## Background
A silicon wafer maker sends 300 mm wafers to chip factories by road and air. It needs a front opening shipping box: a sealed box for 25 wafers that docks directly at the factory's load port. There a machine takes the door away and a robot unloads. Empty boxes come back, are washed and go out again. It is a middle-priced product: cost matters, but a spoilt load costs far more than a box.

## Goals
- 60,000 boxes a year.
- In transit no wafer may rattle. Each is held with 2 to 5 N and touched only within 3 mm of its edge.
- With the door off, wafers lie free and a robot can lift each by 4 mm.
- Dust-tight. When cabin pressure falls to 0.75 bar in 25 minutes, no more than 20 mbar may build up across the walls.
- Rubbing parts may shed no metal, and no grease is allowed.
- At most 9 kg loaded, and 380 mm high and deep.
- 150 N carried by an overhead hoist, or by a person's two hands together.
- Parts that keep dust out and age or clog must be replaceable between trips.

## Constraints
- Load port pins (SEMI E57): 12 mm across, 115 mm to each side and 80 mm forward of the wafers' axis, and 120 mm behind it. The port's clamp enters a slot under the axis, 16 x 28 mm, and grips behind it.
- Wafers (SEMI M31): 0.775 mm thick, 128 g, pitch 10 mm, first underside 44 mm above the pins' plane.
- Door (SEMI E62): 365 x 307 mm, face 166 mm ahead of the wafers' axis, middle 166.5 mm above the pins' plane. Two keys with 13 x 4 mm heads, 129 mm either side of the middle, turn 90 degrees with at most 1.7 N m.
- Hoist flange to SEMI E47.1, 142 mm square; conveyor rails 390 mm over both.
- -20 to 60 °C; washing in deionised water at 60 °C.
- The maker has a toolroom, machining, printing, plastics processing and clean assembly. Its suppliers cover rubber, sheet metal, castings, springs, filters and standard parts.

# The design

## What the standards leave open

Twenty-five wafers weigh 25 x 0.128 = 3.2 kg, so the box may weigh 5.8 kg. The front is fixed at 166 mm from the wafers' axis; a back at 171 mm leaves room for rear supports and makes the box 337 mm deep.

The middle wafer rests with its centre 164.4 mm above the pins' plane, but the door's middle is at 166.5 mm. I use that 2.1 mm: supports centred on the door lift the wafers off their shelves as it shuts, and the door fits either way up.

## Shelves apart from the shell

The shell is one moulding whose core leaves through the door opening. Shelves moulded in it would need draft along their 144 mm length. At 0.6 degrees that is 1.5 mm a face, so a shelf 2 mm thick at one end is 5 mm at the other. With the wafer and a 0.5 mm rest, under 4 mm of lift remains.

So the shelves are two separate combs, drawn sideways. Over 25 mm of depth they lose only 0.27 mm a face. They slide in from the front and click behind 0.5 mm beads.

Shell, combs and most other pieces are polycarbonate. Polypropylene is cheaper but has little more than half the stiffness, and the door cannot spare it. Door and shell share the material because 365 mm of it moves about 0.95 mm over 40 °C, or 0.47 mm a side, against 0.2 mm of play at the ribs that centre it.

## Clamped in flight, free at the port

Clamping wafers onto their shelves would rub their backs. Instead, six V blades stand behind each wafer, and a pair of spring fingers on the door pushes it 2.5 mm back and up the lower flanks. With the door off, the wafer slides 2.1 mm down onto its shelves and may still touch the lower flanks; from there it can rise 2 x 2.1 = 4.2 mm before it meets the upper ones. A wafer set down by the robot lies 0.8 mm clear of the blades.

The fingers are set 4.5 mm into the wafer's place. At an estimated 0.46 N/mm each, a pair gives 2 x 0.46 x 4.5 = 4.1 N, or 3.3 N where the door bows by 0.9 mm. A finger's root, 8.8 mm wide and 1.5 mm thick square to its length, sees 2.07 x 28 / 3.3 = 18 MPa for weeks. That is too much for polycarbonate to hold without relaxing, so the retainer is PEEK.

## A door that stays flat

The fingers push the door out with about 100 N, between latches 302 mm apart. A flat 2.5 mm floor would bow by 5 x 100 x 302³ / (384 x 2300 x 475) = 33 mm. A solid plate held to 1 mm would be 8 mm thick and add about 0.7 kg.

I fold the 2.5 mm floor instead: a keel in the middle, where the wafers' edges come furthest forward, two domes beside it, and a brace reaching 34 mm behind the face. The estimated bow is 0.9 mm, creep and cabin pressure left out. The keel stands 1 mm behind a separate flat cover, so up to there the face stays flat for the port.

The door's back is 3.2 mm smaller all round than its face. Eight ramped ribs in the shell catch it off-centre and guide it home.

## Four latches from two keys

Each key turns a cam, which drives one arm up and one down. Cranks with links would add four links and their joints. A plain spiral track would move 7.4 mm in 90 degrees at about 27 mm radius, a slope of 9.9 degrees. With friction of 0.2 (11.3 degrees) that barely holds, and vibration could open it. My tracks are arcs of 24 mm radius set 6.5 mm off-centre. They end at dead centre, where a pull on the arm has no lever on the cam.

The stroke is 30.5 - √(24² - 6.5²) = 7.4 mm. Each tip bites 5.8 mm behind its keeper: 3.4 mm of ramp, which draws the door in by 1.6 mm, then 2.4 mm of flat.

Fingers (103 N) and seal (an estimated 56 N) put 40 N on each arm. Up the ramp, with friction, an arm needs about 40 N along its length. The key then needs 2 x 40 x 6.5 = 0.52 N m, and track friction adds 2 x 8 x 27 = 0.43 N m: about 1 N m.

The key head has some 6 degrees of backlash. A sprung nose on the cam therefore passes a crest about 10 degrees before each stop and draws the cam home.

Cams and arms are acetal, the cams in a bearing grade with PTFE, so they run dry. They lie in front of the seal, away from the wafers.

## Seal and breath

An EPDM lip folds against a flat ledge 21 mm behind the face. A lip tolerates a bowing door better than a solid cord: it is folded 1.5 mm at the latches and an estimated 0.8 mm between them.

A sealed box in a 0.75 bar cabin would load its door with 25,000 Pa x 0.112 m² = 2800 N. About 24 litres of air grow by 8 litres in 25 minutes, or 0.3 l/min, so the air leaves by a 25 mm PTFE membrane in a small snap-in vent; its pressure drop is still to be worked out from the supplier's flow data.

## Standing and lifting

Three 90 degree grooves, pointing at the wafers' axis, locate the box on the pins. They sit in a separate bottom plate, because the room behind the port's clamp slot is wider than the slot and could not be released from a shell tool. The plate wedges on two tapered rails and is pressed against the door frame by two snap tongues, so it has no play sideways or lengthwise; the box's weight closes what is left in height.

The hoist flange slides onto two roof rails. If its rearmost toe, 11 mm long, took all of one side's 75 N, the 2.0 mm rail stem there would see about 38 MPa; polycarbonate yields near 60 MPa. Low ribs stiffen the roof around it.

Each handle carries 75 N on two wall rails, 60 mm ahead of their middle. Each rail takes 37.5 N and 2250 N mm. Its thin end is at the rear, where the two partly cancel: 6 x 2250 / 70² - 37.5 / 70 = 2.2 N/mm. About 5 mm up a 2.0 mm stem, that gives 6 x 2.2 x 5 / 2.0² = 17 MPa. The front end sees 3.3 N/mm, but its stem is 3.5 mm thick.

The box's width is fixed, so side walls that stepped in only behind the grips would leave fingertips about 10 mm, and 7.8 kg can slip from such a hold onto someone's feet. The 10 mm step therefore lies ahead of the grips, which gives 10 + 10 = 20 mm, to be tried with gloved hands.

## Tools and assembly

At 60,000 a year, injection moulding suits every plastic piece. The shell needs slides on top, bottom and sides for rails and ribs. Its latch pockets open to the back so that short cores can leave. Cams (120,000) and arms (240,000) justify several cavities. The gasket is compression moulded as one ring without a joint. Membrane and O-ring are bought.

Screws would bring metal, so the pieces snap together, apart from the welded vent cap and the pressed-in gasket:
1. Wash and dry all pieces.
2. Push the combs into the shell; slide on bottom plate, flange and handles from the rear.
3. Weld the membrane into its vent; fit vent, gasket and retainer to the door housing.
4. Lay in arms, then cams, and press on the cover.
5. Check key torque, leakage and wafer heights.

## Check against the brief

- Wafers (25 at 10 mm, the first at 44 mm), pin grooves, clamp slot (16 x 28 mm), door (365 x 307 mm, middle at 166.5 mm, keys 129 mm either side), flange (142 mm) and 390 mm rails: met as drawn.
- Volume: moulding suits 60,000 a year, but cavities, cycle and assembly times aren't worked out yet.
- Loaded mass: met, 4.6 + 3.2 = 7.8 kg of 9 kg.
- Height and depth: met, 337 mm each of 380 mm; the top is 340 mm above the pins' plane.
- Robot lift: 4.2 mm for a wafer that still touches the blades, 5 mm for one that lies clear; the first is a thin margin that a comb 0.1 mm too high uses up, so tolerances must be worked out and the lift tested.
- Holding force: about 3 to 4 N estimated; to be tested.
- Rattle: 3.3 N / 0.128 kg = 26 m/s², beyond which a wafer can leave its blades; transit shocks and the cushioning they call for are still to be settled.
- Contact within 3 mm of the edge: shelves and seats slope away from the rim; to be tested with sagging wafers.
- Key torque: about 1 N m of 1.7 worked out, without detents and hub friction; to be tested.
- 150 N by flange or handles: the rails stay below yield, but their sharp corners and repeated lifts need a sum of their own; fingers have about 20 mm behind the grips; the hold with gloved hands and the whole path are to be tested.
- Dust-tightness and 20 mbar: not met yet, as the door would bow too far at 20 mbar (see below); to be tested once that is mended.
- No metal, no grease: met.
- Seal and filter replaceable: met. The gasket pulls out from the door's inside; the vent comes out whole once the cover is unhooked.
- Temperature and washing: to be tested.
- Cost: not costed.

Weak spots still open: the door's bow uses 0.9 of the 1 mm behind the cover and nearly halves the lip's fold between latches. 20 mbar would add 2000 Pa x 0.112 m² = 224 N to the fingers' 103 N. In proportion the door would bow by about 0.9 x 327 / 103 = 2.9 mm, which presses on the cover and lifts the lip off its ledge between latches. So I must stiffen the door, or choose a vent that keeps the pressure to about 1 mbar. Beside the latch tips the shell is only 1.4 mm thick; its strength there isn't calculated yet. Loose wafers can lean if the box lies on its back, so the door must be fitted with the box upright.

design.py (build123d, millimetres) builds the pieces and their assembly, and ends with product, the parts list, where each made piece names the folder of its shop programs. Its other words: bodies: what moves as one, the first standing still; joins: how the copies of a body hold; joints: a tree, each at 0 in the pose drawn; after: joints that move first; holds_by: the pair that keeps a setting, or hand, or load; flexible: thin and springy; stops: copies that meet at the end of a range; followers: pushed along until they touch; order: each copy with the way it comes from, and how far; show: about six seconds of the product at work; comes_out: pulls right out; prop: only held or worked on; pushed: stays until it is moved on; bends: pressed aside as the other moves; limbs: a latch, tab or flap that bends as part of its piece; carries: the load of its use; yearly: how many are made in a year; spec: the ratings, loads, sizes and flows of such a product. Part 1 of 2:

FILE: design.py
"""300 mm front opening shipping box for 25 wafers: moulded and snapped together, with no metal."""
from functools import cache
from math import atan2, cos, degrees, hypot, radians, sqrt, tan

from build123d import *


# Load port and wafers (SEMI E57, E62, M31); the origin lies on the wafers' axis
DATUM = -3  # feet of the port's pins; the box stands clear of this plane, on the pins alone
MID, FACE = DATUM + 166.5, -166  # middle and face of the door
WAFER_R, WAFER_T, SLOTS, PITCH = 150, 0.775, 25, 10
LEVELS = [DATUM + 44 + k * PITCH for k in range(SLOTS)]  # undersides of the wafers
SEATS = [MID + (k - SLOTS // 2) * PITCH for k in range(SLOTS)]  # V seats, centred on the door so that it fits either way up
LIFT, SHIFT = SEATS[0] - LEVELS[0] - WAFER_T / 2, 2.5  # the shut door pushes each wafer up and back into its seats
PLAY, SNUG, DRAFT, FINE_DRAFT = 0.2, 0.04, 1, 0.6

# Shell
WALL, EDGE_R, BACK = 3.5, 5, 171
FRAME_W, FRAME_H, FRAME_R, FRAME_T = 385, 327, 23, 3.5
DOOR_W, DOOR_H, DOOR_R, DOOR_GAP = 365, 307, 13.5, 0.6
WELL_DEPTH, WELL_WALL = 21, 4.4
STEP, GUIDE_AT, GUIDE_RAMP = 3.2, (-110, 110), (3, 7.5)  # the door's back is smaller than its face, and ribs in the well centre it
KEEPER, KEEPER_T = DOOR_H / 2 - 2.5, 2.5  # the lugs behind which the latches bite
NECK = FACE + WELL_DEPTH + WALL  # where the body leaves the frame
ROOF_Z, FLOOR_Z = 309, 26.5  # outside, at the neck
SIDE_X, SIDE_FRONT, SIDE_REAR = 161, -37, 66  # the stepped-in wall behind the shelves
SIDE = [(174, NECK - 10), (172, -115), (SIDE_X + 0.65, -104), (SIDE_X - 1, SIDE_REAR), (143, 86), (130, 120), (111, BACK)]  # steps in ahead of the grips, to make room for fingers
CHANNEL = [(79, BACK), (72, 163), (70.5, 147), (50, 147), (48, 163)]
CHANNEL_R, CORNER_R = 9, 6
RIB_T = 3
LONG_RIB, SHORT_RIB, BENT_RIB = [(72, -91), (130, 73)], [(83, -59), (52, -45.5)], [(94, 141), (76, 62), (108, 11)]
TRACK_X, TRACK_WEB, TRACK_TOP, TRACK_T, TRACK_END = 195, 179, 33.5, 4.3, 72  # conveyor rails
TRACK_HOLE_X, TRACK_HOLE_D = 188, 10
BACKSTOP_X, BACKSTOP_H, BACKSTOP_LEAN = (52, 58.5, 65), 4.4, 35  # V seats on the channels' noses
RAIL_L, RAIL_T, RAIL_TOE, RAIL_GAP, HANDLE_GAP = 70, 3.5, 4, 3, 4.5  # L rails for flange, handles and bottom plate
ROOF_RAIL_X, FLOOR_RAIL_X = 43.1, 54
FINGER, CATCH = 22, 0.8  # a handle's snap finger and what it rides over

# Shelf combs
SLOT_X, COMB_T, COMB_FRONT, COMB_REAR, GUIDE_H, BEAD, COMB_FINGER = 151.3, 2.5, -80, 67.5, 6, 0.5, (18, 4.8)
SHELF_TIP, SHELF_T, REST_W, REST_H, RESTS = 126, 2.5, 3, 0.5, (-74, 57)
SHELF = [(SLOT_X + 1, COMB_FRONT + 0.5), (SHELF_TIP, COMB_FRONT + 1), (SHELF_TIP, -68), (144, -35), (144, 25), (SHELF_TIP, 63), (SLOT_X + 1, 64)]

# Robotic flange (SEMI E47.1)
FLANGE, FLANGE_TOP, FLANGE_EDGE, FLANGE_T, FLANGE_CORNER, NOTCH = 142, 337, 8.5, 4, 11, 5.5
NOTCHES = {0: (0, -30), 90: (0, 50), 180: (0,), 270: (0, -30, 50)}  # bearing of a side: places along it
SKIRT_X, SKIRT_Y, SKIRT_ANGLE, SKIRT_R, SKIRT_Z = 47.5, 55, 5, 12, 314.5
HUB_R, CONE_R, BORE_R, GRID, WEB_T = 23.5, 21, 15, 11, 2.6
STACKING = [(30, 59, 74), (150, 59, 74), (270, 56, 61)]  # grooves in the deck: bearing, from, to
STOP_X, STOP_Y = (7, 54), -44
TOES = [(5, 31), (38, 53), (59, RAIL_L)]  # along the rail, between the ribs
STRUT_X, STRUT_T, STRUT_Z, FLANGE_CATCH = (1, 8), 2.2, SKIRT_Z - 2.9, 48  # two struts lock it on the rails

# Handles
HANDLE_X, HANDLE_T, HANDLE_LIP, HANDLE_TAIL, LIP_END = 195, 4, 12, 101, 62
ARMS = (240, 90)  # top faces
FORK_X, FORK_Y, TAIL_RIB = (135, 148), (78, 99), (100, 124)  # a fork on the shell and a rib hold each arm's tail
GRIP_Y, GRIP_Z, GRIP_R, GRIP_W = (-86, -67), (114, 211), 23, 13

# Bottom plate
PLATE_Z, PLATE_T, PAD_Z = 18, 2.5, 6
PORT_PINS = [(115, -80), (-115, -80), (0, 120)]  # SEMI E57; each groove is radial, and reaches in to 0.8 of its pin's place
GROOVES = [Rot(0, 0, degrees(atan2(y, x))) * Pos(0.9 * hypot(x, y), 0) for x, y in PORT_PINS]
OVAL_L, OVAL_W, LEAD_W, LEAD_H, APEX = 70, 40, 32, 2, DATUM + 14.5
HOLD = [(43.5, -42), (43.5, 52), (29, 52), (29, -22.5)]
HOLD_BAR, HOLD_BOSS, HOLD_SLOT = 22.5, 38, (16, 28)
WING = [(23, 146, 3), (23, 99, 3), (43, 75.5, 6), (85.5, 75.5, 15), (85.5, 106, 13), (46, 111, 10), (46, BACK - 6, 3)]
INFO_PADS = [(70, 91, 21), (34.5, 125, 16)]  # open info pads: x, y, diameter
CLIP_X, CLIP_W, CLIP_TIP, CLIP_ROOT = 65, 25, 116, 142
CLIP_BITE, CLIP_LEAN = 2, 12  # the clips' sloping noses wedge the plate against the frame

# Door; its own z is the depth behind its face, and its y points down
RIM, COVER_T, KEY_TURN, DOOR_TRAVEL = 12, 3, 90, 70
KEY_X, KEY_SLOT, ARC_R, ARC_W, ARC_HALF = 129, (5.3, 14), 27, 16.5, 52
PIN_X, PIN_Y, PIN_HOLE, PIN_DEPTH, FUNNEL = 70, 105, 9.3, 12.5, (21, 15)
TRAY_T, TRAY_FLOOR, LEDGE = 2.5, 14.5, RIM + 1.2
TRAY_BACK = TRAY_FLOOR + TRAY_T
SEAL_OUT, SEAL_IN, SEAL_RIB = STEP + 2, STEP + 6, 2  # gasket groove, in from the door's edge
SQUEEZE, SEAL_LIP, SEAL_BARB = 1.5, 1.1, 0.35  # the lip follows the door as it bows
HOOK_W, HOOK_T, HOOK_Z, HOOK_X, HOOK_Y = 12, 1.1, 12, (-85, 0, 85), (-55, 55)
TIE_X = 102  # two more hooks beside each cam catch in the bulkheads and take the key's pull
CAM_R, CAM_T, HUB_D, THROW, ECCENTRIC, PIN_D, LUG_W, LUG_ANGLE = 38, 2.5, 20, 24, 6.5, 6, 6, 230
LEAF_R, LEAF_T, LEAF_H, LEAF_ARC, ORBIT, NOSE_D = 43.5, 2.6, 4, (64, 113), 46.2, 4  # detent leaf and its nose
DETENT_T, DETENT_L, DETENT_LEAN = 1.8, (8.3, 20), 26  # ramps that draw the cam home over the key's backlash
LATCH_W, LATCH_T, LATCH_Z, BITE, RAMP, PULL_IN, GUIDE_Y = 24, 3, 10, 5.8, 3.4, 1.6, (55, 135)
KEEL_Z, DOME_Z = COVER_T + 1, 28  # the keel stands clear of the cover, which stays flat as the tray bows
BAY_Z = KEEL_Z + TRAY_T
BAY = [(8, BAY_Z), (40, 20.5), (64, DOME_Z), (104, DOME_Z), (110, TRAY_BACK)]  # the domed inner face
BAY_Y, BRACE_X, BRACE_Z, BULKHEAD_X, BULKHEAD_Y, CLASP_Z = 128.4, 163, 34, 113, 55, 25
SPINE_T, SPRING_T, SPRING_W, SEAT_X, SEAT_L, SEAT_LEAN, PRELOAD = 1.6, (1.8, 1.3), 8.8, 34, 6, 26, 4.5
VENT, VENT_D, VENT_Z, MEDIA_D, MEDIA_T, MEDIA_RIM, RING_D, CORD = (-85, -80), 12.8, DOME_Z + 4, 25, 0.2, 2.7, 14, 2
CAM_Z, VENT_FLOOR = COVER_T + PLAY, DOME_Z - TRAY_T
VENT_SEAT = VENT_FLOOR - 1.4 * CORD
MEDIA_Z, CUP_R, GLAND_D = VENT_SEAT - 3 - MEDIA_T, MEDIA_D / 2 + PLAY, RING_D + 2 * 0.8 * CORD
LOCKED = THROW + ECCENTRIC  # the latch pin's distance from the key, at dead centre
STROKE = LOCKED - sqrt(THROW**2 - ECCENTRIC**2)


def slope(angle):
    return tan(radians(angle))


def roof(y):
    return ROOF_Z - (y - NECK) * slope(DRAFT)


def floor(y):
    return FLOOR_Z + (y - NECK) * slope(FINE_DRAFT)


def both_sides(half):
    return [*half, *((-x, *rest) for x, *rest in reversed(half))]


def pair(shape):
    return [shape, shape.mirror(Plane.YZ)]


def box(x0, x1, y0, y1, z0, z1):
    return Solid.make_box(x1 - x0, y1 - y0, z1 - z0, Plane((x0, y0, z0)))


def outline(points, inset=0):
    """A polygon; a third number in a point rounds that corner."""
    area = sum(a[0] * b[1] - a[1] * b[0] for a, b in zip(points, [*points[1:], points[0]]))
    with BuildSketch() as sketch:
        Polygon(*(p[:2] for p in points[:: 1 if area > 0 else -1]))  # anticlockwise
        for x, y, *radius in points:
            if radius:
                fillet(sketch.vertices().sort_by_distance((x, y))[0], *radius)
        if inset:
            offset(amount=-inset, kind=Kind.INTERSECTION)
    return sketch.sketch


def prism(shape, start, end, taper=0, plane=Plane.XY):
    """A sketch or a list of points, extruded along the plane's normal and narrowing toward end."""
    with BuildPart() as body:
        with BuildSketch():
            add(outline(shape) if isinstance(shape, list) else shape)
        extrude(amount=abs(end - start), taper=taper)
    return plane.offset(start).location * (body.part if end > start else body.part.mirror(Plane.XY))


def peg(d, start, end, taper=FINE_DRAFT):
    """A round pin or hole along z, narrowing toward end."""
    high = abs(end - start)
    return Solid.make_cone(d / 2, d / 2 - high * slope(taper), high, Plane((0, 0, start), z_dir=(0, 0, end - start)))


def rectangle(x0, x1, y0, y1):
    return [(x0, y0), (x1, y0), (x1, y1), (x0, y1)]


def between(margin=0):
    """All that lies between the shell's bottom and top, less a margin."""
    return prism([(-200, floor(-200) + margin), (200, floor(200) + margin), (200, roof(200) - margin), (-200, roof(-200) - margin)], -250, 250, plane=Plane.YZ)


def door_outline(inset=0):
    return outline([(x, y, max(DOOR_R - inset, 4)) for x, y in rectangle(inset - DOOR_W / 2, DOOR_W / 2 - inset, inset - DOOR_H / 2, DOOR_H / 2 - inset)])


def round_edge(along_x, along_y):
    """Places on the four edges of the door, their x pointing outward."""
    sides = ((DOOR_H, (90, 270), along_x), (DOOR_W, (0, 180), along_y))
    return [Rot(0, 0, a) * Pos(edge / 2, at) for edge, turns, places in sides for a in turns for at in places]


def rail(gap=RAIL_GAP, play=0, wedged=False):
    """A tapered L rail along z on the wall y = 0, its toe toward -x; with play, the channel that takes it, which may wedge on its stem."""
    back, tip, under, top, stem = RAIL_T + play, -RAIL_TOE - play, gap - play, gap + RAIL_T + play, SNUG if wedged else -play
    return prism([(stem, -2.4), (back, -2.4), (back, top), (tip, top), (tip, under), (stem, under)], 0, RAIL_L + play, FINE_DRAFT)


def rearward(origin, across, turn=0):
    """A place whose z runs toward the back of the box."""
    return Pos(origin) * Rot(0, 0, turn) * Plane((0, 0, 0), across, (0, 1, 0)).location


PLATE = both_sides([(SIDE[0][0] - 1.8, NECK + 0.4, 5), *((x - 1.5, min(y, BACK - 1), 8) for x, y in SIDE[1:])])
DOOR = rearward((0, FACE, MID), (1, 0, 0))
ROOF_RAIL = rearward((ROOF_RAIL_X, STOP_Y - 1, roof(STOP_Y)), (-1, 0, 0), SKIRT_ANGLE)
FLOOR_RAIL = rearward((FLOOR_RAIL_X, SIDE_FRONT, floor(SIDE_FRONT)), (1, 0, 0))
SIDE_RAILS = [rearward((SIDE_X, SIDE_FRONT - 1, z - HANDLE_T - RAIL_T - 0.7), (0, 0, 1)) for z in ARMS]
PLATE_CATCH, HANDLE_CATCH = CLIP_TIP + 4, RAIL_L + FINGER
KEYS = [Pos(KEY_X, 0), Pos(-KEY_X, 0) * Rot(0, 0, 180)]
LATCHES = [key * Rot(0, 0, a) for key in KEYS for a in (0, 180)]
HOOKS = round_edge(HOOK_X, HOOK_Y)
TIES = [Rot(0, 0, a) * Pos(BULKHEAD_Y - 0.7 + LEDGE, at) for a in (90, 270) for at in (-TIE_X, TIE_X)]
CLASPS = [Rot(0, 0, a) for a in (0, 180)]


@cache
def hull(inset=0):
    """The stepped body behind the frame, or the room at a distance inside it."""
    half = SIDE + CHANNEL
    with BuildPart() as body:
        with BuildSketch() as plan:
            with BuildLine():
                Polyline(both_sides(half[::-1]))
                ThreePointArc(half[-1], (0, BACK), both_sides(half)[len(half)])
            make_face()
            for x, y in half[1:]:
                fillet([plan.vertices().sort_by_distance((s * x, y))[0] for s in (1, -1)], CHANNEL_R if y == CHANNEL[2][1] else CORNER_R)
            if inset:
                offset(amount=-inset, kind=Kind.INTERSECTION)
        extrude(amount=FLANGE_TOP)
        add(between(inset), mode=Mode.INTERSECT)
        faces = body.faces().sort_by(Axis.Z)
        fillet([e for e in faces[0].edges() + faces[-1].edges() if e.center().Y > NECK], EDGE_R - inset)
    return body.part


def pockets(length=WELL_DEPTH):
    """The four latch pockets behind the keepers; open to the back, outside the seal."""
    grown = length * slope(FINE_DRAFT)
    mouth = rectangle(-LATCH_W / 2 - 1 - grown, LATCH_W / 2 + 1 + grown, KEEPER - PLAY - grown, KEEPER + BITE + 0.3 + grown)
    return [DOOR * place * prism(mouth, LATCH_Z - SNUG + length, LATCH_Z - SNUG, FINE_DRAFT) for place in LATCHES]


def crest(path, front, rear, high):
    """A rib on the roof that rises and falls between two values of y."""
    middle = (front + rear) / 2
    with BuildPart() as rib:
        with BuildSketch(Plane.XY.offset(roof(BACK) - 1)):
            SlotArc(path, RIB_T + 0.4)
        extrude(amount=15, taper=DRAFT)
        with BuildSketch(Plane.YZ):
            with BuildLine():
                ThreePointArc((front, roof(front)), (middle, roof(middle) + high), (rear, roof(rear)))
                Polyline((front, roof(front)), (front, roof(front) - 1), (rear, roof(rear) - 1), (rear, roof(rear)))
            make_face()
        extrude(amount=TRACK_X, mode=Mode.INTERSECT)
    return rib.part


def backstop():
    """Three columns of V seats; they lie behind and above the shelved wafers, clear of the robot's lift."""
    root = WAFER_R + WAFER_T / 2 * slope(BACKSTOP_LEAN)
    tip = root - BACKSTOP_H * slope(BACKSTOP_LEAN)
    teeth = [p for z in SEATS for p in ((tip, z - BACKSTOP_H), (root, z), (tip, z + BACKSTOP_H))]
    with BuildPart() as columns:
        with BuildSketch(Plane.YZ):
            Polygon((root + 15, SEATS[0] - PITCH), *teeth, (root + 15, SEATS[-1] + PITCH))
        revolve(axis=-Axis.Z, revolution_arc=30)
        with BuildSketch(), Locations([(x, 0) for x in BACKSTOP_X]):
            Polygon((-1.3, 125), (1.3, 125), (1.6, 149), (-1.6, 149), align=None)
        extrude(amount=ROOF_Z, mode=Mode.INTERSECT)
    return Pos(0, SHIFT) * columns.part


def track():
    """A conveyor rail: ledge, web and running flange."""
    inner, under, tail = TRACK_WEB - WALL, TRACK_TOP - WALL, [(TRACK_X, TRACK_END), (126, 120)]
    section = [(125, under), (inner - 0.3, under), (inner + 0.3, 0), (TRACK_X, 0), (TRACK_X, TRACK_T - 0.2), (TRACK_WEB, TRACK_T), (TRACK_WEB, TRACK_TOP, WALL), (125, TRACK_TOP + 0.6)]
    with BuildPart() as runner:
        add(prism(section, -FACE, -BACK, plane=Plane.XZ))
        # the gusset at its end stops short of the wall, to let the bottom plate slide past
        gusset = prism([(SIDE_X, under + 1), (SIDE_X + 1, PLATE_Z), (inner + 1, 0), (inner + 1, under + 1)], -TRACK_END, -BACK, plane=Plane.XZ)
        add(gusset & prism([*tail, *((x, y - 4) for x, y in tail[::-1])], TRACK_TOP, 0, FINE_DRAFT))
        add(prism([(165, FACE), (TRACK_X, FACE, 5), *tail, (150, SIDE_REAR), (150, SIDE_FRONT)], 0, MID), mode=Mode.INTERSECT)
        add(Pos(TRACK_HOLE_X, 0) * peg(TRACK_HOLE_D, 0, 5), mode=Mode.SUBTRACT)
    return runner.part


def ramp(at, base, top, lean=0):
    """The side of a catch: steep toward the door, sloping toward the back."""
    return [(at - abs(top - base) * slope(lean), base), (at, top), (at + 1, top), (at + 9, (base + top) / 2), (at + 10, base)]


@cache
def make_shell():
    well = -DOOR_GAP - WELL_WALL
    start, knee, end = map(Vector, BENT_RIB)
    with BuildPart() as shell:
        for depth in (0, FRAME_T - 0.5):
            with BuildSketch(Plane(DOOR).offset(depth)):
                add(outline([(x, y, FRAME_R) for x, y in rectangle(-FRAME_W / 2, FRAME_W / 2, -FRAME_H / 2, FRAME_H / 2)]))
        for depth, inset in ((FRAME_T, well), (WELL_DEPTH + WALL, well), (WELL_DEPTH + WALL + 0.5, 19)):
            with BuildSketch(Plane(DOOR).offset(depth)):
                add(door_outline(inset))
        loft(ruled=True)
        fillet(shell.edges().filter_by_position(Axis.Y, NECK - 0.1, NECK + 0.1), EDGE_R)
        fillet(shell.faces().sort_by(Axis.Y)[0].edges(), 1.5)
        add(hull())
        add(pair(track()))
        # ribs that spread the hoist's load over the roof, and the flange's stop
        add(pair(crest(Edge.make_line(*LONG_RIB), -105, 80, 6.5)))
        add(pair(crest(Edge.make_line(*SHORT_RIB), -100, 20, 4.5)))
        add(pair(crest(Wire([Edge.make_line(start, knee), Edge.make_tangent_arc(knee, knee - start, end)]), -15, 147, 7)))
        add(pair(prism(rectangle(*STOP_X, STOP_Y - RIB_T, STOP_Y), roof(STOP_Y) - 1, SKIRT_Z - 0.5, DRAFT)))
        # rails, and the catches behind which the snap fingers drop
        add(pair(ROOF_RAIL * rail()) + pair(FLOOR_RAIL * rail()))
        base, middle = roof(FLANGE_CATCH) - 1, sum(STRUT_X) / 2
        seat = [(FLANGE_CATCH - 4, base), (FLANGE_CATCH - 3.5, STRUT_Z - PLAY), (FLANGE_CATCH, STRUT_Z - PLAY)]
        add(pair(prism(seat + ramp(FLANGE_CATCH, base, SKIRT_Z - 0.5)[1:], middle - 2, middle + 2, plane=Plane.YZ)))
        add(pair(prism(ramp(PLATE_CATCH, floor(PLATE_CATCH) + 1, PLATE_Z + PLATE_T + 2, CLIP_LEAN), CLIP_X - RIB_T / 2, CLIP_X + RIB_T / 2, plane=Plane.YZ)))
        for place in SIDE_RAILS:
            add(pair(place * rail(HANDLE_GAP)))
            add(pair(place * prism([p[::-1] for p in ramp(HANDLE_CATCH, -3, CATCH)], -RAIL_TOE - 3.3, -RAIL_TOE - 0.5, plane=Plane.YZ)))
        for z in [arm + dz for arm in ARMS for dz in (-5.7, -0.2)]:  # forks for the handles' tails
            add(pair(prism(rectangle(*FORK_X, z, z + 2.5), -FORK_Y[0], -FORK_Y[1], FINE_DRAFT, Plane.XZ)))
        # the door's well and the wafers' room
        add(DOOR * prism(door_outline(-DOOR_GAP), 0, WELL_DEPTH, FINE_DRAFT), mode=Mode.SUBTRACT)
        add([hull(WALL) - pair(backstop()), *pockets()], mode=Mode.SUBTRACT)
        # ramped ribs that lead the door in and centre it, and a keeper for each latch
        lead = prism([(DOOR_GAP + 1, GUIDE_RAMP[0] - 1), (-STEP, GUIDE_RAMP[1]), (-STEP, WELL_DEPTH), (DOOR_GAP + 1, WELL_DEPTH)], -RIB_T, RIB_T, plane=Plane.XZ)
        lead &= prism(rectangle(0.15 - STEP, DOOR_GAP + 1, -RIB_T / 2, RIB_T / 2), WELL_DEPTH, 0, FINE_DRAFT)
        add([DOOR * place * lead for place in round_edge(GUIDE_AT, GUIDE_AT)])
        add([DOOR * place * box(-LATCH_W / 2 - 0.8, LATCH_W / 2 + 0.8, KEEPER, KEEPER + BITE, LATCH_Z - KEEPER_T, LATCH_Z - SNUG) for place in LATCHES])
        # guides for the shelf combs, with beads behind which the combs click
        guide = prism([(SLOT_X - 3, SIDE_FRONT), (SLOT_X - 1, SIDE_FRONT), (SLOT_X + 0.05, 73), (SLOT_X - 4.2, 78)], 0, ROOF_Z)
        add(pair((guide & between(1.5)) - between(WALL + GUIDE_H)))
        y = COMB_FRONT - SNUG
        for z, way in ((floor(y) + WALL, 1), (roof(y) - WALL, -1)):
            add(pair(prism([(y - 7, z - way), (y - 2.5, z + way * BEAD), (y - BEAD, z + way * BEAD), (y + 1, z - way)], SLOT_X - 0.9, SLOT_X + COMB_T, plane=Plane.YZ)))
    return shell.part


@cache
def make_right_comb():
    """25 shelves (SEMI M31)."""
    back, wall, thin = SLOT_X + COMB_T, SIDE_X - WALL - 0.1, (SLOT_X - SHELF_TIP) * slope(FINE_DRAFT)
    with BuildPart() as comb:
        add(box(SLOT_X, back, COMB_FRONT, COMB_REAR, 0, ROOF_Z))
        # wedges along the top and bottom edges fill the shell's guides
        add(prism([(SLOT_X, SIDE_FRONT), (back, SIDE_FRONT), (back, COMB_REAR), (SLOT_X + 0.1, COMB_REAR), (SLOT_X - 0.9, SIDE_FRONT + 1)], 0, ROOF_Z) - between(WALL + GUIDE_H))
        add(between(WALL + SNUG), mode=Mode.INTERSECT)
        # the comb stands on the floor; at the roof only its finger's tip comes close
        add(box(SLOT_X - 2, back, COMB_FRONT + 4, COMB_REAR, MID, ROOF_Z) - between(WALL + 2 * PLAY), mode=Mode.SUBTRACT)
        # a slit frees a snap finger at each front corner
        long, high = COMB_FINGER
        for z in (floor(COMB_FRONT) + WALL + high, roof(COMB_FRONT) - WALL - high - 1.5):
            add(box(SLOT_X - 2, back, COMB_FRONT, COMB_FRONT + long, z, z + 1.5), mode=Mode.SUBTRACT)
        # each shelf touches its wafer only at the rim, on two raised rests
        blade = [(SLOT_X + 1, 0), (SHELF_TIP, -thin), (SHELF_TIP, thin - SHELF_T), (SLOT_X + 1, -SHELF_T)]
        shelf = Pos(0, 0, -REST_H) * prism(blade, -COMB_REAR, -COMB_FRONT, plane=Plane.XZ)
        rest = prism(blade, -REST_W, REST_W, plane=Plane.XZ) & prism(rectangle(-REST_W / 2, REST_W / 2, -PITCH, PITCH), SLOT_X + 2, SHELF_TIP - 1, FINE_DRAFT, Plane.YZ)
        shelf += [Pos(0, y, (SLOT_X + 1 - sqrt(WAFER_R**2 - y**2)) * slope(FINE_DRAFT)) * rest for y in RESTS]
        with Locations([(0, 0, z) for z in LEVELS]):
            add(shelf & prism(SHELF, -5, 5))
        # ribs that bear on the shell's wall
        for z in LEVELS[1::11]:
            add(prism([(back, SIDE_FRONT + 3), (wall, SIDE_FRONT + 3), (wall - 0.9, 61), (back, 61)], z + 3, z + 5))
    return comb.part


def make_left_comb():
    return make_right_comb().mirror(Plane.YZ)


def skirt(inset=0):
    """The plan of the flange's well, wider toward the door."""
    lean = SKIRT_Y * slope(SKIRT_ANGLE)
    return outline(both_sides([(SKIRT_X + lean, -SKIRT_Y, SKIRT_R), (SKIRT_X - lean, SKIRT_Y, SKIRT_R)]), inset)


@cache
def make_flange():
    under, top = FLANGE_TOP - FLANGE_EDGE, FLANGE_TOP - 2
    deck, foot, lean = under + FLANGE_T, SKIRT_Z - roof(STOP_Y), SKIRT_Y * slope(SKIRT_ANGLE)
    with BuildPart() as flange:
        with BuildSketch(Plane.XY.offset(under)) as plan:
            Rectangle(FLANGE, FLANGE)
            chamfer(plan.vertices(), FLANGE_CORNER)
            with Locations([Rot(0, 0, side) * Pos(FLANGE / 2, at) for side, places in NOTCHES.items() for at in places]):
                RegularPolygon(NOTCH, 4, mode=Mode.SUBTRACT)
        extrude(amount=FLANGE_EDGE, taper=DRAFT)
        for z, inset in ((deck, 3.8), (FLANGE_TOP, 1.5)):  # a bevelled rim stands round the deck
            with BuildSketch(Plane.XY.offset(z)):
                offset(plan.sketch_local, amount=-inset)
        loft(ruled=True, mode=Mode.SUBTRACT)
        for bearing, start, end in STACKING:
            add(Rot(0, 0, bearing) * prism(both_sides([(2, deck - 2.2), (4.8, deck - 1), (5, deck)]), start, end, plane=Plane.YZ), mode=Mode.SUBTRACT)
        add(prism(skirt(), top, SKIRT_Z, DRAFT))
        add(prism(skirt(WALL), top, SKIRT_Z, DRAFT), mode=Mode.SUBTRACT)
        with BuildSketch(Plane.XY.offset(SKIRT_Z)):  # ribs between skirt and hub
            for corner in both_sides([(SKIRT_X + lean, -SKIRT_Y), (SKIRT_X - lean, SKIRT_Y)]):
                SlotArc(Edge.make_line((0, 0), corner), WEB_T)
            with GridLocations(2 * GRID, 0, 2, 1):
                Rectangle(WEB_T, FLANGE)
            with GridLocations(0, 2 * GRID, 1, 2):
                Rectangle(FLANGE, WEB_T)
            add(skirt(2), mode=Mode.INTERSECT)
            Circle(HUB_R - 1, mode=Mode.SUBTRACT)
        extrude(amount=deck - 1 - SKIRT_Z, taper=DRAFT)
        with BuildSketch(Plane.XZ):  # hub, with the cone that centres the hoist
            Polygon((HUB_R + 0.4, SKIRT_Z), (HUB_R, top + 1), (CONE_R, top + 1), (BORE_R, top - 5), (BORE_R, top - 8), (BORE_R + 1.5, top - 8), (CONE_R - 0.4, top - 4), (CONE_R, SKIRT_Z))
        revolve()
        # feet whose toes reach under the roof's rails
        leg = prism([(-RAIL_TOE - 3.2, foot), (-RAIL_TOE - 3, -3), (-RAIL_TOE - 0.45, -3), (-RAIL_TOE - 0.25, foot)], 1, RAIL_L)
        leg += [box(-RAIL_TOE - 1, -PLAY, -3, RAIL_GAP + 1, a, b) for a, b in TOES]
        add(pair(ROOF_RAIL * (leg - rail(play=PLAY)) - between(-SNUG)))
        # two struts drop in front of the roof's catches; a pull presses them further down, onto their seats
        root, y = HUB_R - 2, FLANGE_CATCH - SNUG
        strut = [(root, SKIRT_Z), (root + 3, SKIRT_Z), (y - 1, STRUT_Z), (y, STRUT_Z), (y, SKIRT_Z), (y - 6, SKIRT_Z), (root + 3, SKIRT_Z + STRUT_T), (root, SKIRT_Z + STRUT_T)]
        add(pair(prism(strut, *STRUT_X, plane=Plane.YZ)))
    return flange.part


@cache
def make_right_handle():
    (y0, y1), z0, z1 = GRIP_Y, ARMS[0], ARMS[1] - HANDLE_T
    rear, root, lip_x, low = HANDLE_TAIL + 10, 133, HANDLE_X - 3, z0 - HANDLE_T - HANDLE_LIP
    fall, thin = (rear - y0) * slope(FINE_DRAFT) / 2, HANDLE_T - (HANDLE_X - root) * slope(FINE_DRAFT)
    with BuildPart() as handle:
        # a U-shaped band, thinner toward the wall and the back
        add(prism([(rear, z1 + fall), (y1, z1 - fall, GRIP_R), (y0, z0, GRIP_R), (rear, z0)], HANDLE_X, root, FINE_DRAFT, Plane.YZ))
        add(prism([(rear + 5, z1 + thin), (y1 + thin, z1 + thin, GRIP_R - thin), (y0 + thin, z0 - thin - fall, GRIP_R - thin), (rear + 5, z0 - thin + fall)], root, HANDLE_X, FINE_DRAFT, Plane.YZ), mode=Mode.SUBTRACT)
        fillet([e for e in handle.faces().sort_by(Axis.X)[-1].edges() if e.center().Y < HANDLE_TAIL], 1.4)
        add(prism([(SIDE[0][0], y0 - 5), (HANDLE_X, y0 - 5), (HANDLE_X, 68), (156, HANDLE_TAIL), (root, HANDLE_TAIL), (SIDE_X, SIDE_FRONT), (SIDE_X + 10, -48)], 0, ROOF_Z), mode=Mode.INTERSECT)
        add(hull(-PLAY), mode=Mode.SUBTRACT)
        # finger room behind the grip
        add(prism([(root, GRIP_Z[0] - 6), (HANDLE_X - GRIP_W, GRIP_Z[0] + 2, 5), (HANDLE_X - GRIP_W, GRIP_Z[1] - 2, 5), (root, GRIP_Z[1] + 6)], 50, 100, plane=Plane.XZ), mode=Mode.SUBTRACT)
        # stiffening lips
        lips = outline([(LIP_END, z1 + 2), (y1 + 2, z1 + 2, GRIP_R - 2), (y0 + 2, z0 - 2, GRIP_R - 2), (LIP_END, z0 - 2)])
        lips -= outline([(rear, z1 + 1), (y1 + 9, z1 + 1, GRIP_R - 9), (y0 + 12, low, GRIP_R - 9), (LIP_END, low + 1.5, 5), (LIP_END + 0.5, z0)])
        lips += outline([(-45, z1 + 2), (-40, z1 - HANDLE_LIP, 5), (LIP_END, z1 - HANDLE_LIP + 1.2, 5), (LIP_END, z1 + 2)])
        add(prism(lips, lip_x, root, plane=Plane.YZ) & prism([(lip_x - 3.6, y0), (lip_x, y0), (lip_x, LIP_END), (lip_x - 2, LIP_END)], 0, ROOF_Z))
        # a shoe and a tail rib for each rail, with a snap finger that stands as a strut against its catch
        sole, end = -RAIL_TOE - 4.1, HANDLE_CATCH - SNUG
        rib = prism(rectangle(sole + 0.8, RAIL_T + 3, 7.6, 10.2), RAIL_L, TAIL_RIB[1], FINE_DRAFT)
        rib -= prism([(sole, TAIL_RIB[0]), (2, TAIL_RIB[1]), (sole, TAIL_RIB[1])], 0, -HANDLE_LIP, plane=Plane.XZ)
        for place in SIDE_RAILS:
            add(place * rib)
            add(place * prism(rectangle(sole, RAIL_T + 2.5, 1.4, HANDLE_GAP + RAIL_T + 3), 2, RAIL_L, FINE_DRAFT))
            add(place * prism([(2.2, RAIL_L), (4.6, RAIL_L), (2, end), (0, end)], sole + 0.8, -2 * PLAY, plane=Plane.YZ))
            add(place * rail(HANDLE_GAP, PLAY), mode=Mode.SUBTRACT)
    return handle.part


def make_left_handle():
    return make_right_handle().mirror(Plane.YZ)


def vee(wall=0):
    """A 90 degree groove (SEMI E57) with round ends and a flatter lead-in; with a wall, its back."""
    half = (OVAL_L - OVAL_W) / 2
    flank = [(0, -1), (LEAD_W / 2 + wall, -1), (LEAD_W / 2 + wall, wall * 0.8), (APEX - LEAD_H + wall / 2, LEAD_H + wall * 0.9), (0, APEX + wall * 1.4)]
    with BuildPart() as groove:
        with BuildSketch(Plane.YZ.offset(half)):
            Polygon(*flank)
        revolve(axis=Axis((half, 0, 0), (0, 0, -1)), revolution_arc=180)
        mirror(about=Plane.YZ)
        add(prism(flank[1:] + [(-y, z) for y, z in flank[-2:0:-1]], -half, half, plane=Plane.YZ))
    return groove.part


def bosses(inset=0):
    """The bottom plate's three ovals, hold-down and wings; with an inset, the room inside them."""
    with BuildSketch() as low:
        with Locations(GROOVES):
            SlotOverall(OVAL_L - 2 * inset, OVAL_W - 2 * inset)
        Circle(HOLD_BOSS / 2 - inset)
        add(outline(both_sides([(*p, 3) for p in HOLD]), inset))
    return [prism(shape, PLATE_Z + PLATE_T, z + inset, DRAFT) for shape, z in ((low.sketch, 0), (outline(both_sides(WING), inset), PAD_Z))]


@cache
def make_plate():
    top, rim = PLATE_Z + PLATE_T, FLOOR_Z + 4
    with BuildPart() as plate:
        add(prism(PLATE, rim, PLATE_Z, DRAFT))
        fillet(plate.faces().sort_by(Axis.Z)[0].edges(), PLATE_T + 1)
        add(prism(outline(PLATE, PLATE_T), rim, top, DRAFT), mode=Mode.SUBTRACT)
        add(bosses())
        add(bosses(PLATE_T), mode=Mode.SUBTRACT)
        add(prism(rectangle(-HOLD[2][0] - 1, HOLD[2][0] + 1, HOLD_BAR, HOLD_BAR + PLATE_T), PLATE_Z, 0, DRAFT))
        with Locations(GROOVES):
            add(vee(PLATE_T) & box(-OVAL_L, OVAL_L, -OVAL_W, OVAL_W, 1, top))
            add(prism(rectangle(4, 24, -1.3, 1.3), LEAD_H + 2, rim, DRAFT))  # carries the pin's load up to the shell
            add(vee(), mode=Mode.SUBTRACT)
        with BuildSketch():
            Rectangle(*HOLD_SLOT)
            for x, y, d in both_sides(INFO_PADS):
                with Locations((x, y)):
                    Circle(d / 2)
        extrude(amount=PAD_Z + PLATE_T, mode=Mode.SUBTRACT)
        # two snap tongues, each with a nose above and ridges below
        x0, x1, y, nose = CLIP_X - CLIP_W / 2, CLIP_X + CLIP_W / 2, PLATE_CATCH + SNUG - CLIP_BITE * slope(CLIP_LEAN), top + 2 + CLIP_BITE
        add(pair(box(x0 - 1.5, x1 + 1.5, CLIP_TIP - 1.5, CLIP_ROOT, PLATE_Z, top) - box(x0, x1, CLIP_TIP, CLIP_ROOT, PLATE_Z, top)), mode=Mode.SUBTRACT)
        add(pair(prism([(CLIP_TIP, top), (y - 1, nose), (y, nose), (y + (nose - top) * slope(CLIP_LEAN), top)], CLIP_X - 4, CLIP_X + 4, plane=Plane.YZ)))
        for ridge, z in (((x0, x1, CLIP_TIP, CLIP_TIP + 2), PAD_Z + 4), ((x0 - 3, x1 + 3, CLIP_ROOT + 1, CLIP_ROOT + 3.5), PAD_Z), ((x1 + 1, x1 + 3, CLIP_ROOT + 3, BACK - 6), PLATE_Z - 3)):
            add(pair(prism(rectangle(*ridge), PLATE_Z, z, DRAFT)))
        # a shoe that wedges on each rail, and a notch in the front wall in line with it
        heel = FLOOR_RAIL_X - RAIL_TOE
        add(pair(prism(rectangle(heel - 3.4, FLOOR_RAIL_X + 1, SIDE_FRONT, SIDE_FRONT + RAIL_L), top, rim, DRAFT) - FLOOR_RAIL * rail(play=PLAY, wedged=True)))
        add(pair(prism(rectangle(heel - 1, FLOOR_RAIL_X + RAIL_T + 1, FACE, NECK + 5), rim, top, DRAFT)), mode=Mode.SUBTRACT)
        add(between(-SNUG), mode=Mode.SUBTRACT)
    return plate.part


def windows(reach=1):
    """Openings through the door housing for the latch tips and the hooks of cover and retainer; a blade reaches every hook from the edge."""
    edge = DOOR_H / 2
    return [
        *(place * box(-LATCH_W / 2 - PLAY, LATCH_W / 2 + PLAY, edge - LEDGE - 0.5, edge + reach, COVER_T, LATCH_Z + LATCH_T + SNUG) for place in LATCHES),
        *(place * box(-LEDGE - 0.5, edge + reach, -HOOK_W / 2 - 0.5, HOOK_W / 2 + 0.5, HOOK_Z - PLAY, TRAY_FLOOR - 0.4) for place in HOOKS + TIES),
        *(place * box(-HOOK_W / 2 - 0.5, HOOK_W / 2 + 0.5, BAY_Y, edge + reach, CLASP_Z - 3.5, CLASP_Z + PLAY) for place in CLASPS),
    ]


def round_door(section):
    """A section of (inset from the door's edge, depth) led all round the door."""
    with BuildPart() as ring:
        with BuildSketch(Plane.XZ):
            Polygon(*((DOOR_W / 2 - inset, z) for inset, z in section))
        sweep(path=door_outline().wire())
    return ring.part


def dome(inset=0):
    """All that lies in front of the door's inner face, less an inset."""
    section = outline(both_sides([*BAY, (DOOR_W, TRAY_BACK), (DOOR_W, -DOOR_W)]), inset)
    return prism(section, -DOOR_H, DOOR_H, plane=Plane.XZ)


@cache
def make_housing():
    """The door's tray; only its rim shows."""
    with BuildPart() as tray:
        add([prism(door_outline(), 0, COVER_T), prism(door_outline(STEP), COVER_T, TRAY_FLOOR + 0.5)])
        add(prism(door_outline(STEP), TRAY_FLOOR + 0.5, TRAY_BACK + SEAL_RIB, DRAFT))
        add(prism(door_outline(RIM), 0, COVER_T, DRAFT), mode=Mode.SUBTRACT)
        add(prism(door_outline(LEDGE), COVER_T, TRAY_FLOOR, DRAFT), mode=Mode.SUBTRACT)
        # the edge is cored out between rim and floor
        add(round_door([(-1, TRAY_T), (LEDGE - 3, TRAY_T + 0.2), (LEDGE - 3, TRAY_FLOOR - 0.3), (-1, TRAY_FLOOR - 0.1)]), mode=Mode.SUBTRACT)
        # gasket groove; its inner rib stops the door on the frame's ledge
        add(prism(door_outline(SEAL_OUT), TRAY_BACK, WELL_DEPTH), mode=Mode.SUBTRACT)
        add(prism(door_outline(SEAL_IN), TRAY_BACK, WELL_DEPTH - PLAY, DRAFT))
        add(prism(door_outline(SEAL_IN + SEAL_RIB), WELL_DEPTH, TRAY_BACK, DRAFT), mode=Mode.SUBTRACT)
        # the floor is folded into a keel and two domes, which carry the wafers' push to a deep brace between the latches
        end = BAY_Y + 0.3 + RIB_T
        brace = outline([(x, y, 8) for x, y in rectangle(-BRACE_X, BRACE_X, -end, end)])
        add([prism(brace, TRAY_BACK, BRACE_Z, FINE_DRAFT), prism(rectangle(-BULKHEAD_X, BULKHEAD_X, -end, end), TRAY_FLOOR, KEEL_Z, FINE_DRAFT)])
        add(prism(offset(brace, -RIB_T, mode=Mode.PRIVATE), BRACE_Z, KEEL_Z, FINE_DRAFT) - dome(), mode=Mode.SUBTRACT)
        add(prism(rectangle(-KEY_X, KEY_X, -BAY_Y - 0.3, BAY_Y + 0.3), KEEL_Z, DOME_Z, FINE_DRAFT) & dome(TRAY_T), mode=Mode.SUBTRACT)
        for y in (-BULKHEAD_Y, BULKHEAD_Y):
            add(prism(rectangle(-BULKHEAD_X, BULKHEAD_X, y - 1, y + 1), DOME_Z, KEEL_Z, FINE_DRAFT) & dome(TRAY_T / 2))
        # a bearing for each cam, and guides beside and skids under each latch arm
        with Locations(KEYS):
            add(peg(HUB_D + 4.5, TRAY_FLOOR, LATCH_Z - 2) - peg(HUB_D + PLAY, LATCH_Z - 2, TRAY_FLOOR))
        with Locations(LATCHES):
            add(pair(prism(rectangle(LATCH_W / 2 + PLAY, LATCH_W / 2 + 2, *GUIDE_Y), TRAY_FLOOR, LATCH_Z, DRAFT)))
            add(pair(prism([(3, HUB_D), (5, HUB_D), (5, GUIDE_Y[1]), (4.7, DOOR_H / 2 - STEP - 0.2), (3.3, DOOR_H / 2 - STEP - 0.2), (3, GUIDE_Y[1])], LATCH_Z + LATCH_T + SNUG, TRAY_FLOOR)))
        # vent port: a collar behind, and in front a bore with a lead-in that squeezes the O-ring
        with Locations(VENT):
            add([peg(VENT_D + 4, DOME_Z, VENT_Z), peg(GLAND_D + 5, VENT_FLOOR, VENT_SEAT)])
            add([peg(VENT_D, VENT_FLOOR, VENT_Z), peg(GLAND_D, VENT_SEAT, VENT_FLOOR), peg(GLAND_D + 1, VENT_SEAT, VENT_SEAT + 1, 35)], mode=Mode.SUBTRACT)
        add(windows(), mode=Mode.SUBTRACT)
    return tray.part


@cache
def make_cover():
    face, barb, cam_back = -LEDGE - 0.3, -LEDGE + 0.5, CAM_Z + CAM_T
    (mouth, throat), pins = FUNNEL, [Pos(PIN_X, -PIN_Y), Pos(-PIN_X, PIN_Y)]
    (peak, tail), foot = DETENT_L, ORBIT + (NOSE_D / 2 + SNUG + DETENT_T / 2) / cos(radians(DETENT_LEAN))
    detent = [(foot - min(along, peak) * slope(DETENT_LEAN), along) for along in (-1, peak, tail)]
    with BuildPart() as cover:
        add(prism(door_outline(RIM + PLAY), 0, COVER_T, DRAFT))
        with BuildSketch(), Locations(KEYS):  # key slots (SEMI E62) between arc windows
            Rectangle(*KEY_SLOT)
            for start in (-ARC_HALF, 180 - ARC_HALF):
                SlotArc(Edge.make_circle(ARC_R, start_angle=start, end_angle=start + 2 * ARC_HALF), ARC_W)
        extrude(amount=COVER_T, mode=Mode.SUBTRACT)
        # funnels lead the registration pins (SEMI E62) into a hole and a slot
        with BuildSketch(Plane.XZ, mode=Mode.PRIVATE) as cup:
            Polygon((0, COVER_T), (mouth / 2 + 0.5, COVER_T), (throat / 2 + 2, 7), (PIN_HOLE / 2 + 3, 10), (PIN_HOLE / 2 + 2.8, PIN_DEPTH + 1.5), (0, PIN_DEPTH + 1.5))
        with BuildSketch(Plane.XZ, mode=Mode.PRIVATE) as hole:
            Polygon((0, 0), (mouth / 2, 0), (throat / 2, COVER_T), (throat / 2 - 0.1, 6), (PIN_HOLE / 2 + 0.05, 8), (PIN_HOLE / 2, PIN_DEPTH), (0, PIN_DEPTH))
        add([pin * revolve(cup.sketch, mode=Mode.PRIVATE) for pin in pins])
        add([pin * revolve(hole.sketch, mode=Mode.PRIVATE) for pin in pins], mode=Mode.SUBTRACT)
        with BuildSketch(Plane.XY.offset(6)), Locations(pins[1]):
            SlotOverall(PIN_HOLE + 2.2, PIN_HOLE + 0.2, rotation=degrees(atan2(PIN_Y, -PIN_X)))
        extrude(amount=PIN_DEPTH - 6, taper=FINE_DRAFT, mode=Mode.SUBTRACT)
        # detent ramps and stops for each cam, and a rib that keeps each latch arm down
        with BuildSketch(Plane.XY.offset(COVER_T)), Locations(KEYS):
            for way, end in ((-1, 0), (1, KEY_TURN)):
                SlotArc(Wire.make_polygon([(x, -way * y) for x, y in detent], close=False), DETENT_T, rotation=LEAF_ARC[1] + end)
                with Locations(Rot(0, 0, LUG_ANGLE + end) * Pos(CAM_R + 2.5, way * (LUG_W + SNUG))):
                    Rectangle(3, LUG_W)
        extrude(amount=cam_back - COVER_T)
        with Locations(LATCHES):
            add(prism(rectangle(-8, 8, GUIDE_Y[1] - 2, GUIDE_Y[1]), COVER_T, LATCH_Z - PLAY, DRAFT))
        # hooks that snap into the housing's wall and bulkheads
        hook = [(face - HOOK_T - 0.2, COVER_T), (face, COVER_T), (face, HOOK_Z), (barb, HOOK_Z), (barb, HOOK_Z + 0.5), (face - 0.2, TRAY_FLOOR - 0.3), (face - HOOK_T, TRAY_FLOOR - 0.3)]
        with Locations(HOOKS + TIES):
            add(prism(hook, -HOOK_W / 2, HOOK_W / 2, plane=Plane.XZ))
    return cover.part


@cache
def make_cam():
    back, crown = CAM_Z + CAM_T, LATCH_Z - PLAY
    path = Pos(0, ECCENTRIC) * Edge.make_circle(THROW, start_angle=-19, end_angle=93)
    with BuildPart() as cam:
        with BuildSketch(Plane.XY.offset(CAM_Z)):
            Circle(CAM_R)
            with Locations(Rot(0, 0, LUG_ANGLE) * Pos(CAM_R, 0)):  # stop lug
                Rectangle(8, LUG_W)
        extrude(amount=CAM_T)
        with BuildSketch(Plane.XY.offset(CAM_Z)):  # detent leaf on its stem, and its nose
            root, tip = LEAF_ARC
            with Locations(Rot(0, 0, root) * Pos(CAM_R + 2.2, 0)):
                SlotOverall(9, 4)
            SlotArc(Edge.make_circle(LEAF_R, start_angle=root, end_angle=tip), LEAF_T)
            with Locations(Rot(0, 0, tip) * Pos(ORBIT, 0)):
                Circle(NOSE_D / 2)
        extrude(amount=LEAF_H)
        # two eccentric tracks that end at dead centre, so that a pull on the door cannot turn the cam
        with BuildSketch(Plane.XY.offset(back)), PolarLocations(0, 2):
            SlotArc(path, PIN_D + 4.4)
        extrude(amount=crown - back, taper=DRAFT)
        with BuildSketch(mode=Mode.PRIVATE) as tracks, PolarLocations(0, 2):
            SlotArc(path, PIN_D + 0.25)
        add(prism(tracks.sketch, crown, back, FINE_DRAFT), mode=Mode.SUBTRACT)
        # cored hub round the socket for the key's head (SEMI E62), which has a lead-in
        add(peg(HUB_D, back, TRAY_FLOOR - SNUG))
        with BuildSketch(mode=Mode.PRIVATE) as hollows:
            Circle(HUB_D / 2 - 2)
            Rectangle(KEY_SLOT[0] + 4, HUB_D, mode=Mode.SUBTRACT)
        add(prism(hollows.sketch, TRAY_FLOOR, back, DRAFT), mode=Mode.SUBTRACT)
        for wider, start, end, taper in ((0.25, TRAY_FLOOR, COVER_T, FINE_DRAFT), (1.4, CAM_Z, CAM_Z + 1, 40)):
            add(prism([(x * (KEY_SLOT[0] + wider), y * (KEY_SLOT[1] + wider)) for x, y in rectangle(-0.5, 0.5, -0.5, 0.5)], start, end, taper), mode=Mode.SUBTRACT)
    return cam.part


@cache
def make_latch():
    """A latch arm, its pin at the origin."""
    tip, half, back = KEEPER + BITE - LOCKED, LATCH_W / 2, LATCH_Z + LATCH_T
    with BuildPart() as arm:
        add(prism(both_sides([(5, -5, 3), (half, 16, 5), (half, tip, 2)]), LATCH_Z, back))
        add(prism([(tip - RAMP, LATCH_Z), (tip, LATCH_Z), (tip, LATCH_Z + PULL_IN)], -half, half, plane=Plane.YZ), mode=Mode.SUBTRACT)  # the ramp draws the door in
        add(peg(PIN_D, LATCH_Z, CAM_Z + CAM_T + 0.3))
        add(peg(PIN_D / 2, back, LATCH_Z - 1.5), mode=Mode.SUBTRACT)
    return arm.part


@cache
def make_gasket():
    """A lip seal on a barbed foot, drawn free; the frame's ledge folds the lip outward."""
    waist, top, tip = TRAY_BACK + SEAL_RIB / 2, TRAY_BACK + SEAL_RIB, WELL_DEPTH + SQUEEZE
    foot = [(SEAL_OUT + PLAY, top), (SEAL_OUT - SEAL_BARB, waist), (SEAL_OUT + PLAY, TRAY_BACK), (SEAL_IN - PLAY, TRAY_BACK), (SEAL_IN + SEAL_BARB, waist)]
    lip = [(SEAL_IN, top), (SEAL_OUT + SEAL_LIP, tip), (SEAL_OUT, tip), (SEAL_IN - SEAL_LIP - 0.3, top)]
    return round_door(foot + lip)


def spring_line():
    """The underside of a free retainer finger, from the spine to the end of its seat."""
    edge = SHIFT - FACE - sqrt(WAFER_R**2 - SEAT_X**2)
    middle = edge - WAFER_T / 2 + PRELOAD - SPRING_T[1]
    return [(HOOK_W / 2 - 1, BAY_Z), *((SEAT_X + along, middle + along * slope(SEAT_LEAN)) for along in (-SEAT_L / 2, SEAT_L / 2))]


@cache
def finger():
    """A spring finger with a 90 degree V seat."""
    (x0, z0), (x1, z1), (x2, z2) = spring_line()
    half, root = SPRING_W / 2, z1 + SPRING_T[1]
    mouth = half - 0.5
    with BuildPart() as spring:
        add(prism([(x0, z0), (x1, z1), (x1, root), (x0, z0 + SPRING_T[0])], -half, half, plane=Plane.XZ))
        with BuildSketch(Plane.YZ.offset(x1)):
            Polygon((-half, z1), (half, z1), (half - 0.1, root + mouth), (mouth, root + mouth), (0, root), (-mouth, root + mouth), (0.1 - half, root + mouth))
        extrude(amount=hypot(x2 - x1, z2 - z1), dir=(x2 - x1, 0, z2 - z1))
    return spring.part


@cache
def make_retainer():
    """25 pairs of fingers on a ribbed spine, drawn free."""
    end = BAY_Y - PLAY
    with BuildPart() as retainer:
        add(box(-HOOK_W / 2, HOOK_W / 2, 0.5 - end, end - 0.5, BAY_Z, BAY_Z + SPINE_T))
        add(prism(rectangle(-SPINE_T / 2, SPINE_T / 2, -BAY_Y + 5, BAY_Y - 5), BAY_Z + SPINE_T, BAY_Z + 5, DRAFT))
        with GridLocations(0, PITCH, 1, SLOTS):
            add(pair(finger()))
        clasp = [(end - SPINE_T, BAY_Z), (end + 0.1, BAY_Z), (end + 0.3, CLASP_Z - 3), (end + 1.2, CLASP_Z - 0.6), (end + 1.2, CLASP_Z), (end - 1.2, CLASP_Z)]
        with PolarLocations(0, 2):
            add(prism(clasp, -HOOK_W / 2, HOOK_W / 2, plane=Plane.YZ))
    return retainer.part


@cache
def make_vent_body():
    """A cup for the membrane, a spigot for the O-ring and two snap legs."""
    spigot, seat, shoulder, barb = RING_D / 2, MEDIA_Z + MEDIA_T, VENT_FLOOR - PLAY, VENT_Z + PLAY
    leg, bore = spigot - 0.9, spigot - 2.2
    cup = [(bore, seat + 1.2), (CUP_R - MEDIA_RIM, seat), (CUP_R, seat), (CUP_R, MEDIA_Z - 2), (CUP_R + 1.8, MEDIA_Z - 2), (CUP_R + 1.9, VENT_SEAT), (spigot, VENT_SEAT)]
    with BuildPart() as body:
        with BuildSketch(Plane.XZ):
            Polygon(*cup, (spigot, shoulder), (leg, shoulder), (leg, barb), (spigot, barb), (spigot, barb + 0.5), (leg - 0.3, VENT_Z + 3), (bore + 0.2, VENT_Z + 3))
        revolve()
        with PolarLocations(0, 2):
            add(prism([(-CUP_R, shoulder), (-2.8, shoulder), (-2.5, VENT_Z + 4), (-CUP_R, VENT_Z + 4)], -CUP_R, CUP_R, plane=Plane.YZ), mode=Mode.SUBTRACT)
    return body.part


@cache
def make_vent_cap():
    """A grille whose bead bites the membrane's rim; the ridge under its flange is the energy director, drawn unmelted."""
    inner, outer, rim = CUP_R - MEDIA_RIM, CUP_R - 0.1, MEDIA_Z - 2
    weld, bead, front = CUP_R + 0.9, CUP_R - MEDIA_RIM / 2, rim - 1.2
    flange = [(inner, front), (CUP_R + 1.8, front), (CUP_R + 1.8, rim), (weld + 0.3, rim), (weld, rim + 0.3), (weld - 0.3, rim), (outer, rim)]
    with BuildPart() as cap:
        with BuildSketch(Plane.XZ):
            Polygon(*flange, (outer - 0.1, MEDIA_Z), (bead + 0.5, MEDIA_Z), (bead, MEDIA_Z + SNUG), (bead - 0.5, MEDIA_Z), (inner + 0.1, MEDIA_Z))
        revolve()
        with BuildSketch(Plane.XY.offset(front)):
            for angle in (0, 90):
                Rectangle(2 * bead, 1.6, rotation=angle)
        extrude(amount=2.5)
    return cap.part


def make_membrane():
    with BuildPart() as membrane:
        with BuildSketch(Plane.XY.offset(MEDIA_Z)):
            Circle(MEDIA_D / 2)
        extrude(amount=MEDIA_T)
    return membrane.part


def make_o_ring():
    with BuildPart() as ring:
        Torus((RING_D + CORD) / 2, CORD / 2)
    return ring.part


def make_wafer():
    with BuildPart() as wafer:
        with BuildSketch():
            Circle(WAFER_R)
            with Locations((0, WAFER_R)):
                RegularPolygon(1, 4, mode=Mode.SUBTRACT)
        extrude(amount=WAFER_T)
    return wafer.part

if __name__ == "__main__":
    wafer = make_wafer()
    assembly = Compound(children=[
        Location() * make_shell(),  # Shell-1
        Location() * make_right_comb(),  # Right shelf comb-1
        Location() * make_left_comb(),  # Left shelf comb-1
        Location() * make_plate(),  # Bottom plate-1
        Location() * make_flange(),  # Robotic flange-1
        Location() * make_right_handle(),  # Right handle-1
        Location() * make_left_handle(),  # Left handle-1
        DOOR * make_housing(),  # Door housing-1
        DOOR * make_cover(),  # Door cover-1
        *[DOOR * key * make_cam() for key in KEYS],  # Cam
        *[DOOR * place * Pos(0, LOCKED) * make_latch() for place in LATCHES],  # Latch arm
        DOOR * make_gasket(),  # Gasket-1
        DOOR * make_retainer(),  # Front retainer-1
        DOOR * Pos(VENT) * make_vent_body(),  # Vent body-1
        DOOR * Pos(VENT) * make_membrane(),  # Vent membrane-1
        DOOR * Pos(VENT) * make_vent_cap(),  # Vent cap-1
        DOOR * Pos(*VENT, (VENT_SEAT + VENT_FLOOR) / 2) * make_o_ring(),  # Vent O-ring-1
        *[Pos(0, SHIFT, z + LIFT) * wafer for z in LEVELS],  # Wafer
    ])

CAMS, LATCH_ARMS = ["Cam-1", "Cam-2"], [f"Latch arm-{k}" for k in (1, 2, 3, 4)]
WAFERS = [f"Wafer-{k + 1}" for k in range(SLOTS)]
UNLOCKED = {"key 1": KEY_TURN, "key 2": KEY_TURN}
LEAF_ROOT = Vector(LEAF_R, 0, CAM_Z + LEAF_H / 2).rotate(Axis.Z, LEAF_ARC[0] + 4)
GREY, OLIVE = "#7c7c7a plastic", "#808170 plastic"
product = {
    "name": "300 mm front opening shipping box",
    "yearly": 60000,
    "pieces": {
        "Shell": {"folder": "shell", "material": "PC", "finish": GREY},
        "Right shelf comb": {"folder": "right_comb", "material": "PC", "finish": GREY},
        "Left shelf comb": {"folder": "left_comb", "material": "PC", "finish": GREY},
        "Bottom plate": {"folder": "bottom_plate", "material": "PC", "finish": GREY},
        "Robotic flange": {"folder": "flange", "material": "PC", "finish": GREY},
        "Right handle": {"folder": "right_handle", "material": "PC", "finish": GREY},
        "Left handle": {"folder": "left_handle", "material": "PC", "finish": GREY},
        "Door housing": {"folder": "door_housing", "material": "PC", "finish": OLIVE},
        "Door cover": {"folder": "door_cover", "material": "PC", "finish": OLIVE},
        "Cam": {"folder": "cam", "material": "acetal (POM)", "finish": OLIVE},  # a bearing grade with PTFE and no fibre
        "Latch arm": {"folder": "latch_arm", "material": "acetal (POM)", "finish": "white plastic"},
        "Gasket": {"folder": "gasket", "material": "rubber EPDM", "finish": "black rubber"},
        "Front retainer": {"folder": "front_retainer", "material": "PEEK", "finish": "#c9b99a plastic", "flexible": True},
        "Vent body": {"folder": "vent_body", "material": "PC", "finish": "white plastic"},
        "Vent cap": {"folder": "vent_cap", "material": "PC", "finish": "white plastic"},
        "Vent membrane": {"bought": f"PTFE filter membrane 1 micron, {MEDIA_D} x {MEDIA_T}", "material": "PTFE", "finish": "white plastic", "grams": 0.05},
        "Vent O-ring": {"bought": f"ORING {RING_D}x{CORD}", "material": "rubber FKM"},
        "Wafer": {"bought": "silicon wafer 300 x 0.775", "material": "silicon", "finish": "chrome", "grams": 128, "prop": True},
    },
